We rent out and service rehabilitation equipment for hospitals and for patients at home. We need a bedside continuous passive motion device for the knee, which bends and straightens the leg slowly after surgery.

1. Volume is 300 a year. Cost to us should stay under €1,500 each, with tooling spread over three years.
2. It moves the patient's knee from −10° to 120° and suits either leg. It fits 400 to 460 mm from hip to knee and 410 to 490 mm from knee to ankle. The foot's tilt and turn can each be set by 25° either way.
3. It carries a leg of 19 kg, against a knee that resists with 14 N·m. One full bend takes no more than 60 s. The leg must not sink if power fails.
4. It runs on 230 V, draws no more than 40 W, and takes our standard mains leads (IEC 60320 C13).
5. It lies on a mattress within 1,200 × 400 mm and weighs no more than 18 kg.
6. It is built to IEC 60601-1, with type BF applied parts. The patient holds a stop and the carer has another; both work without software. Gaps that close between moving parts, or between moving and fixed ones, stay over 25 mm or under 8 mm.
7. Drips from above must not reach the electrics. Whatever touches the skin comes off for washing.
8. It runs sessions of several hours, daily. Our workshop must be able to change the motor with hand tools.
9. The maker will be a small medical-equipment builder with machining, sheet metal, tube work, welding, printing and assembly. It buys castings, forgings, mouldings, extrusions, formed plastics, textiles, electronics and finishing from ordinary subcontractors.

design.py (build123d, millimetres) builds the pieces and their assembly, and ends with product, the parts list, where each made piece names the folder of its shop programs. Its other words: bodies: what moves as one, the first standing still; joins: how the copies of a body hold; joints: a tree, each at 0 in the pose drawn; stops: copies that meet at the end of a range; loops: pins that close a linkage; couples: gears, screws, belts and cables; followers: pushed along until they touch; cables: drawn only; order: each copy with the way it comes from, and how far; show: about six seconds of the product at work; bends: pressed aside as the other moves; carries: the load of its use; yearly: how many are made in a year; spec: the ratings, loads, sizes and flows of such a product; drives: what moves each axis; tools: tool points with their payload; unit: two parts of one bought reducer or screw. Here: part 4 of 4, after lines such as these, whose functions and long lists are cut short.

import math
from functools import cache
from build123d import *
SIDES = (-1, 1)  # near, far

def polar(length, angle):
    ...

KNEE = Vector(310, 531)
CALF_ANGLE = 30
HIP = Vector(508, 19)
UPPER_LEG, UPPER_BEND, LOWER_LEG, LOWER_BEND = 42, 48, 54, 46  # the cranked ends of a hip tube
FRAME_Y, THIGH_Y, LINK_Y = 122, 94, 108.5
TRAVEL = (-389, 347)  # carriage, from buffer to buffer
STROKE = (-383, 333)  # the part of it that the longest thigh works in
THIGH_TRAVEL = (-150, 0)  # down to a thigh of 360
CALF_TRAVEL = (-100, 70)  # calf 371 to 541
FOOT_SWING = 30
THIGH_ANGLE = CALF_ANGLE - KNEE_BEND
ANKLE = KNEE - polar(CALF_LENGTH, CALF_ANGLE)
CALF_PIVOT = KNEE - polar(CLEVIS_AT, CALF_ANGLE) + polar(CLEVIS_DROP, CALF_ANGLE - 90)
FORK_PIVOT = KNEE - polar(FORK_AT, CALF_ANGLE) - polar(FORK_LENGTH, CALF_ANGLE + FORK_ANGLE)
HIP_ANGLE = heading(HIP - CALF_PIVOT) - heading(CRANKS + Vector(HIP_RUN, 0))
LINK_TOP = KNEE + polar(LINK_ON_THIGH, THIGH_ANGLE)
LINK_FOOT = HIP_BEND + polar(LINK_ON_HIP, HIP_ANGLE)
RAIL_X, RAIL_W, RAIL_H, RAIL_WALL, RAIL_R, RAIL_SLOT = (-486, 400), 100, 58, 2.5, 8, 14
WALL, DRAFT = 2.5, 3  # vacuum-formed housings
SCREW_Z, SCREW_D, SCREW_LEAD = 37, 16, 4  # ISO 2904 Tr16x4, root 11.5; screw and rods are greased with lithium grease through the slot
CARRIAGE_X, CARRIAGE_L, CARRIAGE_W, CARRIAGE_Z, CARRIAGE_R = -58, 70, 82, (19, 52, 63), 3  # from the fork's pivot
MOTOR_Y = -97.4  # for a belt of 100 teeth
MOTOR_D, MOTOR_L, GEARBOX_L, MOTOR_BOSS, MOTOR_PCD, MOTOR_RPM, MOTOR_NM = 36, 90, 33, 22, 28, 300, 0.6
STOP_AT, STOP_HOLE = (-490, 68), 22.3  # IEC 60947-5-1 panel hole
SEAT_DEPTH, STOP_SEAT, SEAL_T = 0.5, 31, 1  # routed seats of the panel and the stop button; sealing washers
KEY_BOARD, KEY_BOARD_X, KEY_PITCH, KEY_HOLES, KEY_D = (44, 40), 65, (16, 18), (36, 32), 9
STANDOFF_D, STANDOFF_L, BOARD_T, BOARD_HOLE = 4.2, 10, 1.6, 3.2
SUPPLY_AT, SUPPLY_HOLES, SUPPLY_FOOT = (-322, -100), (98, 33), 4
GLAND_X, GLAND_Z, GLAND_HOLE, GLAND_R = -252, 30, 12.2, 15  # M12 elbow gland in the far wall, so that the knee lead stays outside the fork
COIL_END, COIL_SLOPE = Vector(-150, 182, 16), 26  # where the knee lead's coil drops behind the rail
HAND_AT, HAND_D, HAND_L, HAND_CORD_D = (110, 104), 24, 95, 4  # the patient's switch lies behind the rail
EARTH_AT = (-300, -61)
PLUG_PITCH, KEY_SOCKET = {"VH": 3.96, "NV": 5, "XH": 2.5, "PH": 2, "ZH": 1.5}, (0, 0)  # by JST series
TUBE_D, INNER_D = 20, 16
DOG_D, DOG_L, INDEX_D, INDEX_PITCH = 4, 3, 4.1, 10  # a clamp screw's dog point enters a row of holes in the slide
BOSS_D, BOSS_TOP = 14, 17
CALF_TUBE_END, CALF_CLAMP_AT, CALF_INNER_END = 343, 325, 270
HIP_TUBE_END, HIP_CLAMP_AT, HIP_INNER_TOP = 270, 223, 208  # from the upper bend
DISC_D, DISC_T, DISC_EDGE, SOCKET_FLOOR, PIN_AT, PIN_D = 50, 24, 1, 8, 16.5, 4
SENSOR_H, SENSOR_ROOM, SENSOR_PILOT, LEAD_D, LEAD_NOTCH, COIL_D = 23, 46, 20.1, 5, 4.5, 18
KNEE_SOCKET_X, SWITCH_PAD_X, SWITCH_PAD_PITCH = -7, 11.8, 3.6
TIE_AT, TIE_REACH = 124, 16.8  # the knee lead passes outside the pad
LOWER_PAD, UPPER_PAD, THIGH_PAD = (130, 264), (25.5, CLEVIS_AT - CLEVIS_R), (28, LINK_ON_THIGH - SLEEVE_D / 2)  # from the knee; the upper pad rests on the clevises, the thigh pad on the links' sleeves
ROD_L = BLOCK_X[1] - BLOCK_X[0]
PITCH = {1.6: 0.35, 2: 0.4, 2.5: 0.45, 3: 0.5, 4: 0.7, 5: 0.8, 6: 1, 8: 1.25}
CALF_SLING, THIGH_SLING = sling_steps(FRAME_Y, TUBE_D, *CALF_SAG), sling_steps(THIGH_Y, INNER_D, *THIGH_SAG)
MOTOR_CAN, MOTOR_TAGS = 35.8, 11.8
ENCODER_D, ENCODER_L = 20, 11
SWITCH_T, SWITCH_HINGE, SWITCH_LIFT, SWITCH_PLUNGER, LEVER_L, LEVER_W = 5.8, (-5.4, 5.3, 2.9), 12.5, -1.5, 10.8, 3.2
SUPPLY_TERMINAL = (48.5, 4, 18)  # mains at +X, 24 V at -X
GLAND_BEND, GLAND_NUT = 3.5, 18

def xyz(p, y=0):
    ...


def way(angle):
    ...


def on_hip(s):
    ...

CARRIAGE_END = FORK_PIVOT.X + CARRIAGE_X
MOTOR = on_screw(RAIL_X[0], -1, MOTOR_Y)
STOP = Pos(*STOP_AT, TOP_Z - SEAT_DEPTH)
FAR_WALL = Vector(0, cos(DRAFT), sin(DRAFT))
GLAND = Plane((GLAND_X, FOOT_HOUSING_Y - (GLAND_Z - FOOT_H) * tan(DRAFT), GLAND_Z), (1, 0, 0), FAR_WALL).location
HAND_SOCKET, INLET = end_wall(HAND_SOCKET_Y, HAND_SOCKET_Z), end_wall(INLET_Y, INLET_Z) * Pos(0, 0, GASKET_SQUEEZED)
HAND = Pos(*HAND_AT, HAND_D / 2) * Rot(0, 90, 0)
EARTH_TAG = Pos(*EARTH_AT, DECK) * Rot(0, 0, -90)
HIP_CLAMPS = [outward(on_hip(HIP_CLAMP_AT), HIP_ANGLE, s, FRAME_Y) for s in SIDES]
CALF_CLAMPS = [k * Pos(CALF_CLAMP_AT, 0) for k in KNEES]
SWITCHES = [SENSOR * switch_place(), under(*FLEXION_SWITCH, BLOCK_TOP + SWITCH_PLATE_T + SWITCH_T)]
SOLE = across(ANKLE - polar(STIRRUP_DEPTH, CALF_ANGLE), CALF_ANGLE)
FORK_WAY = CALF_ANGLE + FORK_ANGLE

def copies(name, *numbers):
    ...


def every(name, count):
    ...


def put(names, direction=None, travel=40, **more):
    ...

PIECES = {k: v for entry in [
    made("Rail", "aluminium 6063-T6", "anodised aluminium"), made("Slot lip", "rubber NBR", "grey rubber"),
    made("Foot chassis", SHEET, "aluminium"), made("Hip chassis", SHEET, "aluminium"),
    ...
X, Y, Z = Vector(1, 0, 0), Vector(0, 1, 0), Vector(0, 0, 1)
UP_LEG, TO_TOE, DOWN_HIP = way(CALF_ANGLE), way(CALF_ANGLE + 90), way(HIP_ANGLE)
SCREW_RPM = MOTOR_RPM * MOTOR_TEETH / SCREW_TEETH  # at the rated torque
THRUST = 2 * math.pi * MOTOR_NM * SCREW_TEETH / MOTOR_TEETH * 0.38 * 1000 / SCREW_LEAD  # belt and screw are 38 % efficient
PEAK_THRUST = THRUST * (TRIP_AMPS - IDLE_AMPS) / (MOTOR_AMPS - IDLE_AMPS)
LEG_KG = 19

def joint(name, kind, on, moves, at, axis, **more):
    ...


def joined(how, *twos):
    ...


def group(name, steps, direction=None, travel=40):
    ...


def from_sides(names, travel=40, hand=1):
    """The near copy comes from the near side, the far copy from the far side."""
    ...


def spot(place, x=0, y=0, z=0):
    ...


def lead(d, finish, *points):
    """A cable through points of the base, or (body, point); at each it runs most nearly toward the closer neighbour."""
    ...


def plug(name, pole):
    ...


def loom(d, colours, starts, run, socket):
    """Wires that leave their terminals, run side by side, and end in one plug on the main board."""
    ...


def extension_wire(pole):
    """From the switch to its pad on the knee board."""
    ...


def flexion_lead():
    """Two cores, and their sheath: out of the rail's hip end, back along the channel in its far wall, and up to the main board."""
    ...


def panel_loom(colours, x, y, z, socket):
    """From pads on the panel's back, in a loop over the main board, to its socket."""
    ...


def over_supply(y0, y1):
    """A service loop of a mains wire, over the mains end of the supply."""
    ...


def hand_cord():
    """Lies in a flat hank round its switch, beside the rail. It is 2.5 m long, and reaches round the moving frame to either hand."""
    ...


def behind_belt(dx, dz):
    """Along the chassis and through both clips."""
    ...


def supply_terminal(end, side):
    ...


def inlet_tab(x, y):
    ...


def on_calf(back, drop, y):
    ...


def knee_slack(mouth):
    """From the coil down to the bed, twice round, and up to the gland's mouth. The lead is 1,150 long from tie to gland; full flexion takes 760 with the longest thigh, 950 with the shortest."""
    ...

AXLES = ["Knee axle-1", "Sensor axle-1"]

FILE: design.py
THIGH_SETS = [[f"{name}-{n}" for name in ("Thigh disc", "Axle screw", "Axle set screw", "Knee stop", "Thigh bar", "End cap", "Link sleeve", "Link pin")] + [f"Knee pin-{n + 2}"] for n in (1, 2)]
LIMITS = ("extension switch", "flexion switch")
KNOBS, LEVERS = ("near knob", "far knob"), ("near lever", "far lever")
UNDONE, UNSCREWED = 360 * DOG_L / PITCH[6], 360 * (BOSS_TOP - INNER_D / 2 + 1) / PITCH[6]  # a clamp screw is out of its hole; out of its boss
HIP_TUBES = ["Near hip tube-1", "Far hip tube-1"]
PAD_COPIES = ["Lower calf pad-1", "Upper calf pad-1", "Thigh pad-1"]
POSTS = every("Short hip post", 2) + every("Long hip post", 2)
KNEE_LEAD_Y = FRAME_Y + DISC_T / 2 + SENSOR_H - LEAD_NOTCH / 2
GLAND_MOUTH = [spot(GLAND, GLAND_R + x, 0, SEAL_T + GLAND_BEND + GLAND_R) for x in (0, GLAND_NUT, GLAND_NUT + 22)]

KNEE_LOOP = [on_calf(144, 44, 148), on_calf(164, 64, 148), COIL_END + way(COIL_SLOPE) * 25, COIL_END]

CARRIAGE_STEPS = [
    put("Carriage-1"), put(copies("Carriage bush", 1, 2), -X, 20), put(copies("Carriage bush", 3, 4), X, 20), put(["Lead screw-1", "Lead nut-1"], -X, 470), put(every("Nut screw", 4), -X, 20),
    put("Skid-1", -Z, 5), put(every("Skid screw", 2), -Z, 15),
    *group("blade", [put("Blade-1"), put("Blade bush-1", -Y, 12)], Z, 20), put(every("Blade pin", 2) + every("Blade screw", 2), -Y, 25),
    put("Finger ramp-1", -Y, 15), put("Ramp washer-1", -Y, 5), put("Ramp screw-1", -Y, 25)]
SWITCH_UNITS = [[f"Limit {part}-{n}" for part in ("switch", "lever", "terminals")] for n in (1, 2)]
DRIVE_STEPS = [
    put("Bearing block-1"), put(["Thrust outer ring-2", "Thrust inner ring-2"], -X, 20), put(["Thrust outer ring-1", "Thrust inner ring-1"], -X, 12), put(every("Guide rod", 2), X, 25), put(copies("Buffer", 1, 2), X, ROD_L),
    *group("carriage", CARRIAGE_STEPS, X, 480), put("Bearing nut-1", -X, 35), put("Motor plate-1", -X, 35), put(every("Plate washer", 2) + every("Rod washer", 2), -X, 5),
    put(every("Plate screw", 2) + every("Rod screw", 2), -X, 20), put(copies("Buffer", 3, 4), X, 45), put("Bearing block-2", X, 30),
    put(["Bearing outer ring-1", "Bearing inner ring-1"], X, 15), put("Circlip-1", X, 6),
    *group("flexion switch", [put("Switch plate-1"), put(SWITCH_UNITS[1], Z, 10), put(copies("Switch screw", 3, 4), Z, 12)], Z, 10),
    put(every("Switch plate washer", 2), Z, 5), put(every("Switch plate screw", 2), Z, 12), put("Rail-1", X, 900), *[put(lip, X, 900) for lip in every("Slot lip", 2)],
    put(["Gearbox-1", "Motor-1", "Motor shaft-1", "Motor encoder-1"], X, 25), put(every("Motor screw", 4), -X, 15), put(["Motor pulley-1", "Screw pulley-1"], -X, 25),
    put(["Motor set screw-1", "Screw set screw-1"], Z, 15), put("Belt-1", in_place="wound")]  # the belt goes on with its pulleys, and is then tightened by the motor plate
FOOT_CHASSIS_STEPS = [
    put("Foot chassis-1"), put([*every("Standoff", 4), "Earth stud-1"], -Z, 20), put("Earth tag-1", Z, 15), put("Earth nut-1", Z, 15), put("Earth lock nut-1", Z, 10),
    put(["Main board-1", "Power supply-1"], Z, 15), put(every("Board screw", 4) + every("Supply screw", 4), Z, 15),
    put(every("Wire clip", 2), Z, 5), put(every("Clip washer", 2), Z, 5), put(every("Clip screw", 2), Z, 10)]
PANEL_STEPS = [
    put("Panel plate-1"), put([*copies("Standoff", *range(5, 13)), *every("Display standoff", 4)], Z, 15), put("Overlay-1", Z, 10), put("Display window-1", -Z, 10), put("Display-1", -Z, 10),
    put(every("Display screw", 4), -Z, 10), *[step for n in (1, 2) for step in group(f"keys {n}", [put(f"Key board-{n}"), put(copies("Key", *range(4 * n - 3, 4 * n + 1)), Z, 5)], -Z, 15)],
    put(copies("Board screw", *range(5, 13)), -Z, 10)]
FOOT_HOUSING_STEPS = [
    put("Foot housing-1"), put([*every("Foot post", 4), "Slot wall-1"], -Z, 85), put("Slot gasket-1", -Z, 70),
    *group("panel", PANEL_STEPS, Z, 25), put(["Stop collar-1", "Stop button-1"], Z, 20), put("Stop nut-1", -Z, 15), put("Stop contacts-1", -Z, 40),
    put("Gland seal-1", FAR_WALL, 5), put("Cable gland-1", FAR_WALL, 15), put("Gland nut-1", -FAR_WALL, 10), put("Hand socket seal-1", way(DRAFT), 5), put("Hand socket-1", way(DRAFT), 25), put("Hand socket nut-1", -way(DRAFT), 20),
    put("Inlet gasket-1", way(DRAFT), 5), put("Mains inlet-1", way(DRAFT), 40),
    put(every("Inlet screw", 2), way(DRAFT), 15), put(every("Inlet washer", 2), -way(DRAFT), 40), put(every("Inlet nut", 2), -way(DRAFT), 40)]
HIP_FRAME_STEPS = [
    put("Brace-1"), *from_sides(every("Hip slide", 2), 15), put(every("Lower eye", 2), way(HIP_ANGLE - LOWER_BEND), 15),
    *[step for n, s in zip((5, 7), SIDES) for step in from_sides(copies("Eye bush", n, n + 1), 8, -s)],
    *[step for n, s in zip((1, 2), SIDES) for step in group(f"hip tube {n}", [
        put(HIP_TUBES[n - 1]), put(f"Upper eye-{n}", -way(HIP_ANGLE - UPPER_BEND), 15), put(f"Link stud-{n}", Y * -s, 10), put(f"Clamp boss-{n + 2}", Y * s, 10),
        *from_sides(copies("Eye bush", 2 * n - 1, 2 * n), 8, -s)], -DOWN_HIP, 70)],
    put(copies("Slide stop washer", 3, 4), way(HIP_ANGLE - 90), 5), put(copies("Slide stop", 3, 4), way(HIP_ANGLE - 90), 10), *from_sides(every("Clamp knob", 2), 20),
    *[step for n, s in zip((1, 2), SIDES) for step in group(f"link {n}", [put(f"Link-{n}"), put(f"Link bush-{n}", Y * -s, 8), put(f"Link bush-{n + 2}", Y * s, 8)], Y * -s, 15)],
    *from_sides(every("Link washer", 2), 8, -1), *from_sides(every("Link clip", 2), 5, -1)]
SENSOR_STEPS = [put("Sensor housing-1"), put(SWITCH_UNITS[0], Y, 25), put(copies("Switch screw", 1, 2), Y, 25)]
CALF_FRAME_STEPS = [
    put("Fork-1"), put(every("Fork lug", 2), -way(FORK_WAY), 15), put(every("Calf tube", 2), TO_TOE, 25), put(every("Clevis", 2), -TO_TOE, 15), *from_sides(copies("Clamp boss", 1, 2), 10),
    put(every("Calf disc", 2), UP_LEG, 25), *from_sides(copies("Knee pin", 1, 2), 30), *from_sides(copies("Knee bush", 1, 2), 12), *from_sides(copies("Knee bush", 3, 4), 12, -1),
    *[step for n, s in zip((1, 2), SIDES) for step in group(f"thigh bar {n}", [
        put(f"Thigh bar-{n}"), put(f"Link sleeve-{n}", Y * s, 25), put(f"Thigh disc-{n}", -way(THIGH_ANGLE), 25), put([f"Knee pin-{n + 2}", f"Knee stop-{n}"], Y * s, 30), put(f"End cap-{n}", way(THIGH_ANGLE), 20)], Y * -s, 10)],
    *from_sides(AXLES, 55), *from_sides(every("Axle screw", 2), 20, -1), put(every("Axle set screw", 2), -way(THIGH_ANGLE), 25),
    *group("sensor", SENSOR_STEPS, Y, 20), put("Limit cam-1", Y, 25), put("Keyed washer-1", Y, 25), put("Magnet screw-1", Y, 30),
    put("Knee board-1", Y, 12), put(every("Knee board screw", 2), Y, 15), *from_sides(every("Knee cap", 2), 10), put(every("Cap screw", 2), -Y, 15), put(every("Sensor screw", 2), Y, 40)]
SOLE_STEPS_IN_ORDER = [
    put("Footplate-1"), put(["Sole stud-1", "Toe wedge-1"], UP_LEG, 25), put("Heel cup-1", UP_LEG, 10), put(every("Cup screw", 2), UP_LEG, 25),
    put([*every("Cup nut", 2), "Friction washer-5"], -UP_LEG, 20), *[put([f"Hook tape-{n}", f"Loop tape-{n}"], UP_LEG, 160) for n in (1, 2)], put("Sole pad-1", UP_LEG, 160),
    put(["Hook tape-3", "Loop tape-3"], TO_TOE, 20), put("Boot liner-1", UP_LEG, 150), put("Boot strap-1", TO_TOE, 45), put("Boot strap-2", UP_LEG, 45)]
BOOT_STEPS = [
    put("Stirrup-1"), *group("sole", SOLE_STEPS_IN_ORDER, UP_LEG, 140), put("Thrust plate-1", -UP_LEG, 12), put("Sole wheel-1", -UP_LEG, 12),
    *[step for n, s in zip((1, 2), SIDES) for step in group(f"calf slide {n}", [
        put(f"Calf slide-{n}"), put(f"Ankle hub-{n}", -UP_LEG, 25), put(f"Ankle pin-{n}", Y * s, 40), put(f"Friction washer-{n}", Y * -s, 15)], Y * s, 15)],
    *from_sides(copies("Friction washer", 3, 4), 8, -1), *from_sides(every("Clamp plate", 2), 8, -1), *from_sides(every("Ankle wheel", 2), 40)]
SETTINGS = {"carriage": 0, "thigh length": -30, "calf length": 30, "ankle": 15, "foot rotation": 15}

product = {
    "name": "Knee continuous passive motion machine",
    "yearly": 300,
    "pieces": PIECES,
    "bodies": {
        "base": ["Rail-1"],
        "motor": ["Motor shaft-1", "Motor pulley-1", "Motor set screw-1"],
        **{name: [copy] for name, copy in zip(LIMITS + KNOBS + LEVERS, every("Limit lever", 2) + every("Clamp knob", 2) + every("Clamp lever", 2))},
        "stop": ["Stop button-1"],
        "hand switch": ["Hand button-1"],
        "screw": ["Lead screw-1", "Bearing inner ring-1", *every("Thrust inner ring", 2), "Bearing nut-1", "Circlip-1", "Screw pulley-1", "Screw set screw-1"],
        "carriage": ["Carriage-1", *every("Carriage bush", 4), "Lead nut-1", *every("Nut screw", 4), "Skid-1", *every("Skid screw", 2), "Blade-1", *every("Blade screw", 2), *every("Blade pin", 2), "Blade bush-1",
                     "Finger ramp-1", "Ramp washer-1", "Ramp screw-1"],
        "hip slides": [*every("Hip slide", 2), "Brace-1", *every("Lower eye", 2), *copies("Eye bush", 5, 6, 7, 8)],
        "hip frame": [*HIP_TUBES, *every("Eye bush", 4), *copies("Clamp boss", 3, 4), *copies("Slide stop", 3, 4), *copies("Slide stop washer", 3, 4),
                      *[c for name in ("Upper eye", "Link stud", "Link washer", "Link clip") for c in every(name, 2)]],
        "calf": ["Fork-1", "Fork pin-1", "Cable tie-1", "Sensor housing-1", "Limit switch-1", "Limit terminals-1", "Knee board-1", "Lower calf pad-1", "Upper calf pad-1", *every("Pivot washer", 3), *every("Pivot nut", 3),
                 *[c for name in ("Knee bush", "Sling hook") for c in every(name, 4)],
                 *[c for name in ("Fork lug", "Calf tube", "Clevis", "Clamp boss", "Slide stop", "Slide stop washer", "Clevis pin", "Calf disc", "Knee pin", "Knee cap", "Cap screw", "Sensor screw",
                                  "Switch screw", "Knee board screw") for c in every(name, 2)]],
        "thigh": [*THIGH_SETS[0], *THIGH_SETS[1], *AXLES, "Limit cam-1", "Keyed washer-1", "Magnet screw-1", "Thigh pad-1", "Pad tab-1", *copies("Sling hook", 5, 6)],
        "near link": ["Link-1", *copies("Link bush", 1, 3)],
        "far link": ["Link-2", *copies("Link bush", 2, 4)],
        "calf slides": [*every("Friction washer", 4), *[c for name in ("Calf slide", "Ankle hub", "Ankle pin", "Clamp plate", "Ankle wheel") for c in every(name, 2)]],
        "stirrup": ["Stirrup-1"],
        "boot": ["Footplate-1", "Sole stud-1", "Friction washer-5", "Thrust plate-1", "Sole wheel-1", "Toe wedge-1", "Heel cup-1", "Sole pad-1", "Boot liner-1", *every("Hook tape", 3), *every("Loop tape", 3),
                 *[c for name in ("Cup screw", "Cup nut", "Boot strap") for c in every(name, 2)]],
    },
    # The axle screws, link pins, hip pins, bearing nut, set screws, slide stops, magnet screw and the screws in the carriage go in with thread locker, which is not listed
    "joins": [
        *joined("weld", (every("Fork lug", 2) + every("Calf tube", 2), ["Fork-1"]), (every("Clevis", 2), every("Calf tube", 2)), (every("Clamp boss", 4), every("Calf tube", 2) + HIP_TUBES),
                (every("Hip slide", 2), ["Brace-1"]), (every("Upper eye", 2), HIP_TUBES), (every("Link sleeve", 2), every("Thigh bar", 2)), (every("Link stud", 2), HIP_TUBES),
                (every("Lower eye", 2), every("Hip slide", 2))),
        *joined("press", (every("Carriage bush", 4), ["Carriage-1"]), (["Blade bush-1"], ["Blade-1"]), (every("Buffer", 4), copies("Guide rod", 2, 1, 1, 2)), (every("Knee bush", 4), copies("Calf disc", 1, 1, 2, 2)), (every("Link bush", 4), copies("Link", 1, 2, 1, 2)),
                (every("Eye bush", 8), copies("Upper eye", 1, 1, 2, 2) + copies("Lower eye", 1, 1, 2, 2)), (["Bearing inner ring-1", *every("Thrust inner ring", 2)], ["Lead screw-1"]),
                (every("Knee pin", 4), every("Calf disc", 2) + every("Thigh disc", 2)), (every("Knee pin", 4), every("Calf tube", 2) + every("Thigh bar", 2)),
                (every("Ankle pin", 2), every("Ankle hub", 2)), (every("Ankle pin", 2), every("Calf slide", 2)), (every("Knee stop", 2), every("Thigh disc", 2)),
                (every("End cap", 2), every("Thigh bar", 2)), (every("Blade pin", 2), ["Blade-1"]), (every("Blade pin", 2), ["Carriage-1"])),
        # These are self-clinching: the sheet flows into their undercut as they are pressed in
        *joined("press", (["Sole stud-1"], ["Footplate-1"]), ([*every("Standoff", 4), "Earth stud-1"], ["Foot chassis-1"]), ([*copies("Standoff", *range(5, 13)), *every("Display standoff", 4)], ["Panel plate-1"])),
        *joined("glue", (every("Slot lip", 2), ["Rail-1"]), ([*every("Foot post", 4), "Slot wall-1", "Panel plate-1"], ["Foot housing-1"]), (POSTS, ["Hip housing-1"]),
                (["Overlay-1"], ["Panel plate-1"]), (["Display window-1"], ["Overlay-1"]), (["Slot gasket-1"], ["Slot wall-1"]), (["Toe wedge-1", "Friction washer-5"], ["Footplate-1"]), (every("Hook tape", 3), ["Heel cup-1"])),
        *joined("solder", (every("Key", 8), copies("Key board", 1, 1, 1, 1, 2, 2, 2, 2))),
        *joined("sew", (every("Loop tape", 3), ["Sole pad-1", "Sole pad-1", "Boot liner-1"]), (every("Boot strap", 2), ["Boot liner-1"]), (["Pad tab-1"], ["Thigh pad-1"]),
                (every("Sling hook", 6), [pad for pad in PAD_COPIES for _ in SIDES])),
        ["Cable tie-1", "Calf tube-2", "tie"],
    ],
    "joints": [
        # The range is that of the longest thigh. With a shorter one the knee's stops end it sooner toward the foot, at -239 with the shortest
        joint("carriage", "slide", "base", "carriage", (CARRIAGE_END + CARRIAGE_L / 2, 0, SCREW_Z), X, range=list(TRAVEL), after={"thigh length": 0}),
        joint("screw", "hinge", "base", "screw", (RAIL_X[0], 0, SCREW_Z), X),
        joint("motor", "hinge", "base", "motor", (RAIL_X[0], MOTOR_Y, SCREW_Z), X),
        joint("hand switch", "slide", "base", "hand switch", spot(HAND, z=HAND_L), -X, range=[0, 3], holds_by=["Hand button-1", "Hand switch-1"]),
        joint("stop", "slide", "base", "stop", STOP.position, -Z, range=[0, 5], holds_by=["Stop button-1", "Stop collar-1"]),
        joint("hip", "hinge", "base", "hip slides", xyz(HIP), Y),
        joint("thigh length", "slide", "hip slides", "hip frame", xyz(on_hip(HIP_CLAMP_AT)), -DOWN_HIP, range=list(THIGH_TRAVEL), after={"carriage": 0, **dict.fromkeys(KNOBS, UNDONE)},
              holds_by=["Clamp knob-1", "Hip slide-1"]),
        joint("calf pivot", "hinge", "hip frame", "calf", xyz(CALF_PIVOT), Y),
        joint("knee", "hinge", "calf", "thigh", xyz(KNEE), Y),
        *[joint(name, "hinge", on, name, spot(place, *SWITCH_HINGE), axis, range=[0, 10.5]) for name, on, place, axis in zip(LIMITS, ("calf", "base"), SWITCHES, (Y, Z))],
        *[joint(name, "screw", on, name, place.position, Y * s, pitch=PITCH[6], range=[0, UNSCREWED], comes_out=True)
          for on, names, places in (("hip frame", KNOBS, HIP_CLAMPS), ("calf", LEVERS, CALF_CLAMPS)) for name, place, s in zip(names, places, SIDES)],
        *[joint(name, "hinge", "thigh", name, xyz(LINK_TOP, s * LINK_Y), Y) for name, s in zip(("near link", "far link"), SIDES)],
        joint("calf length", "slide", "calf", "calf slides", xyz(KNEE - polar(CALF_CLAMP_AT, CALF_ANGLE)), -UP_LEG, range=list(CALF_TRAVEL), after=dict.fromkeys(LEVERS, UNDONE),
              holds_by=["Clamp lever-1", "Calf slide-1"]),
        joint("ankle", "hinge", "calf slides", "stirrup", xyz(ANKLE), Y, range=[-FOOT_SWING, FOOT_SWING], holds_by=["Friction washer-1", "Stirrup-1"]),
        joint("foot rotation", "hinge", "stirrup", "boot", SOLE.position, UP_LEG, range=[-FOOT_SWING, FOOT_SWING], holds_by=["Friction washer-5", "Stirrup-1"]),
    ],
    "loops": [{"between": ["calf", "carriage"], "at": list(xyz(FORK_PIVOT)), "axis": list(Y)},
              *[{"between": [name, "hip frame"], "at": list(xyz(LINK_FOOT, s * LINK_Y)), "axis": list(Y)} for name, s in zip(("near link", "far link"), SIDES)]],
    "couples": [{"follows": "screw", "drive": "carriage", "ratio": -360 / SCREW_LEAD, "between": ["Lead screw-1", "Lead nut-1"], "unit": True},
                {"follows": "motor", "drive": "screw", "between": ["Motor pulley-1", "Screw pulley-1"], "belt": "Belt-1"}],
    "followers": [{"joint": name, "between": [lever, cam], "toward": -1} for name, lever, cam in zip(LIMITS, every("Limit lever", 2), ("Limit cam-1", "Carriage-1"))],
    "bends": [[lip, blade] for lip in every("Slot lip", 2) for blade in ("Blade-1", "Finger ramp-1")],
    "stops": [{"joint": name, "at": at, "between": pair} for name, ends, pair in (
        ("carriage", TRAVEL[:1], ["Carriage bush-1", "Buffer-2"]), ("carriage", TRAVEL[1:], ["Carriage bush-3", "Buffer-3"]),
        ("thigh length", THIGH_TRAVEL, ["Slide stop-3", "Hip slide-1"]), ("calf length", CALF_TRAVEL, ["Slide stop-1", "Calf slide-1"]),
        ("ankle", (-FOOT_SWING, FOOT_SWING), ["Ankle pin-1", "Stirrup-1"]), ("foot rotation", [-FOOT_SWING], ["Cup nut-2", "Stirrup-1"]), ("foot rotation", [FOOT_SWING], ["Cup nut-1", "Stirrup-1"])) for at in ends],
    "drives": [{"joint": "carriage", "by": ["Motor-1", "Motor shaft-1"], "rated": round(THRUST), "peak": round(PEAK_THRUST), "speed": SCREW_RPM * SCREW_LEAD / 60}],
    "tools": [{"on": "Lower calf pad-1", "at": list(on_calf(sum(LOWER_PAD) / 2, CALF_SLING[1], 0)[1]), "payload_kg": LEG_KG}],
    # Mains, 100 to 240 V: inlet with a 1 A slow fuse in each pole and a two-pole switch, by sleeved wires to the medical supply; earth under its own nut on the chassis.
    #   The short links within the inlet, from its fuses to its switch, are not drawn
    # 24 V, 2.7 A: power supply to the main board's 3.15 A fuse. Through the stop button's closed contact and a relay it feeds the DRV8874 bridge of
    #   the gear motor (1.7 A rated, 2.4 A at most, from full extension). The patient's switch lies in the relay's coil, and a watchdog drops the relay too. The screw locks itself, so there is no brake.
    #   The bridge's current limit is nil until the processor sets it, by direction and angle, up to FLEXION_AMPS and EXTENSION_AMPS.
    #   The processor also holds the bridge's input to 35 W, by pulse width, so that a heavy, stiff leg leaves full extension more slowly.
    # 5 V, 0.1 A: regulator on the main board, for the ATmega328P, the display (I2C), two key boards (analogue inputs), the motor's encoder, the flexion switch on its own lead, and by
    #   the knee lead the magnetic angle sensor (analogue input) and the extension switch. Each limit switch, or a broken core, blocks its direction of the bridge without the processor.
    #   The motor's red wire goes from its marked tag to pole 2 of its plug. With red positive it turns clockwise, seen on its shaft, and the right-hand screw draws the carriage
    #   toward the foot: the direction that the extension switch blocks.
    #   The drive stops if sensor and encoder disagree. The bridge's current mirror gives the motor current, at which the drive reverses.
    # The wires to the inlet, the stop button and the panel lie in loops, so that the housing can be lifted and unplugged. The plugs differ by series or pole count, as under SOCKETS.
    "cables": [
        lead(3, "brown plastic", *inlet_tab(-14, 4), *over_supply(-120, SUPPLY_AT[1] - SUPPLY_TERMINAL[1]), *supply_terminal(1, -1)),
        lead(3, "blue plastic", *inlet_tab(-14, -4), *over_supply(-112, SUPPLY_AT[1] + SUPPLY_TERMINAL[1]), *supply_terminal(1, 1)),
        lead(2, "green plastic", *inlet_tab(11.5, 0), (-270, -82, 50), (-290, -72, 62), (-325, -64, 58), (-340, EARTH_AT[1], 34), (-335, EARTH_AT[1], 17), *[spot(EARTH_TAG, 0, y, 2) for y in (-25, -17)]),
        *loom(2, "red black", [supply_terminal(-1, s)[::-1] for s in SIDES], [(-376, -110, 48), (-386, -126, 46), (-410, -134, 30), *behind_belt(-1.6, 1), (-504, 104, 18), (-456, 116, 40), (-428, 116, 46)], "supply"),
        *loom(2, "black red", [[spot(MOTOR, s * MOTOR_TAGS, 0, -MOTOR_L - 6), spot(MOTOR, s * MOTOR_TAGS, 0, -MOTOR_L - 8) + Z * 12] for s in SIDES],
              [(-404, -102, 62), (-424, -121, 52), *behind_belt(1.6, 1), (-506, 86, 18), (-458, 84, 30), (-428, 84, 44)], "motor"),
        # The encoder's lead has four cores, drawn as one
        lead(2.6, "grey plastic", *[spot(MOTOR, 0, y, -MOTOR_L - ENCODER_L + 3) for y in (ENCODER_D / 2, 19)], (-398, -100, 67), (-416, -114, 62), (-432, -124, 42), *behind_belt(0, -2.4),
             (-508, 80, 15), (-470, 74, 22), (-436, 70, 38), (-412, 69, 46), *plug("encoder", 1.5)),
        *loom(2, "yellow yellow", [[spot(STOP, s * 14, 0, -39), spot(STOP, s * 20, 0, -39), (STOP_AT[0] + s * 28, 78, 47), (STOP_AT[0] + s * 24, 96, 50)] for s in SIDES],
              [(-484, 120, 54), (-464, 128, 56), (-446, 108, 54), (-428, 100, 47)], "stop"),
        *loom(1.2, "white black", [[spot(HAND_SOCKET, s * 1.95, 1.95, SEAL_T + z) for z in (-19, -25)] for s in SIDES], [(-262, 80, 44), (-282, 72, 58), (-302, 76, 54)], "hand switch"),
        lead(HAND_CORD_D, "grey plastic", *hand_cord()),
        *[extension_wire(pole) for pole in (0, 1)], *flexion_lead(),
        *[wire for s, name in zip(SIDES, ("left keys", "right keys")) for wire in panel_loom("white black", s * KEY_BOARD_X + KEY_SOCKET[0], KEY_SOCKET[1], -BOARD_T, name)],
        *panel_loom("black red white yellow", -22, 8, -BOARD_T - 5, "display"),
        # The knee lead has four cores, drawn as one
        lead(LEAD_D, "black rubber", on_calf(KNEE_SOCKET_X + 8, 0, KNEE_LEAD_Y), on_calf(34, 0, KNEE_LEAD_Y), on_calf(TIE_AT - 14, 0, FRAME_Y + TIE_REACH + 0.5), on_calf(TIE_AT, 0, FRAME_Y + TIE_REACH),
             on_calf(139, 10, 146), *KNEE_LOOP, *knee_slack(GLAND_MOUTH[2]), *GLAND_MOUTH[::-1], *[spot(GLAND, z=z) for z in (SEAL_T + GLAND_BEND, -12)],
             (-262, 112, 42), (-284, 102, 56), (-306, 100, 52), *plug("knee", 1.5)),
        lead(COIL_D, "black rubber", *KNEE_LOOP),  # where it hangs free the lead is coiled; the coil is drawn as a tube
    ],
    "order": [
        *DRIVE_STEPS,
        *group("foot chassis", FOOT_CHASSIS_STEPS, -Z, 50), put([*copies("Chassis screw", 1, 2), *copies("Rail screw", 1, 2)], -Z, 25),
        *group("hip chassis", [put("Hip chassis-1"), put(every("Hip bracket", 2), Z, 10), put(copies("Chassis screw", 5, 6, 7, 8), -Z, 25)], -Z, 30),
        put(copies("Chassis screw", 3, 4) + copies("Rail screw", 3, 4), -Z, 25),
        *group("foot housing", FOOT_HOUSING_STEPS, Z, 70), *group("hip housing", [put("Hip housing-1"), put(POSTS, -Z, 95)], Z, 70),
        put([*every("Housing screw", 8), *every("Rubber foot", 8)], -Z, 20), put(every("Foot screw", 8), -Z, 12),
        *group("hip frame", HIP_FRAME_STEPS, Z, 30), *from_sides(every("Hip pin", 2), 30),
        *group("calf frame", CALF_FRAME_STEPS, Z, 40), put("Fork pin-1", -Y, 30), *from_sides(every("Clevis pin", 2), 35),
        *[put(f"{name}-{n}", Y * s, 15) for name in ("Pivot washer", "Pivot nut") for n, s in ((1, 1), (2, 1), (3, -1))],
        *from_sides(copies("Link pin", 1, 2), 20),
        *group("boot", BOOT_STEPS, -UP_LEG, 150), *from_sides(copies("Slide stop washer", 1, 2), 5, -1), *from_sides(copies("Slide stop", 1, 2), 10, -1), *from_sides(every("Clamp lever", 2), 20),
        # Each end of a pad is wound round its tube between two of the frame's fittings, and its hook tape closes it
        put(PAD_COPIES, in_place="wound"), put(every("Sling hook", 6), in_place="wound"), put("Pad tab-1", way(THIGH_ANGLE + 90), 30), put("Cable tie-1", in_place="tied"),
        put("Hand plug-1", way(DRAFT), 15), put(["Hand switch-1", "Hand button-1"], Z, 30),
    ],
    "show": [{"move": move, "seconds": seconds} for move, seconds in (
        (dict.fromkeys(KNOBS + LEVERS, UNDONE), 0.4), (SETTINGS, 0.6), (dict.fromkeys(SETTINGS, 0), 0.6), (dict.fromkeys(KNOBS + LEVERS, 0), 0.4),
        *[({"carriage": at, "thigh length": 0}, seconds) for at, seconds in ((STROKE[0], 1.4), (STROKE[1], 2.4), (0, 1.1))])],
    "carries": [{"on": ["Thigh pad-1", "Upper calf pad-1", "Lower calf pad-1", "Heel cup-1"], "newtons": round(LEG_KG * 9.81)}],
    "spec": {"grams": 16000,
             "size": [1056, 340, 556], "volts": 230, "watts": 40,
             "work": [{"drive": "carriage", "by": "motor", "out": "knee", "travel": 130, "newtons": 14000, "rated": round(THRUST)}]},
}
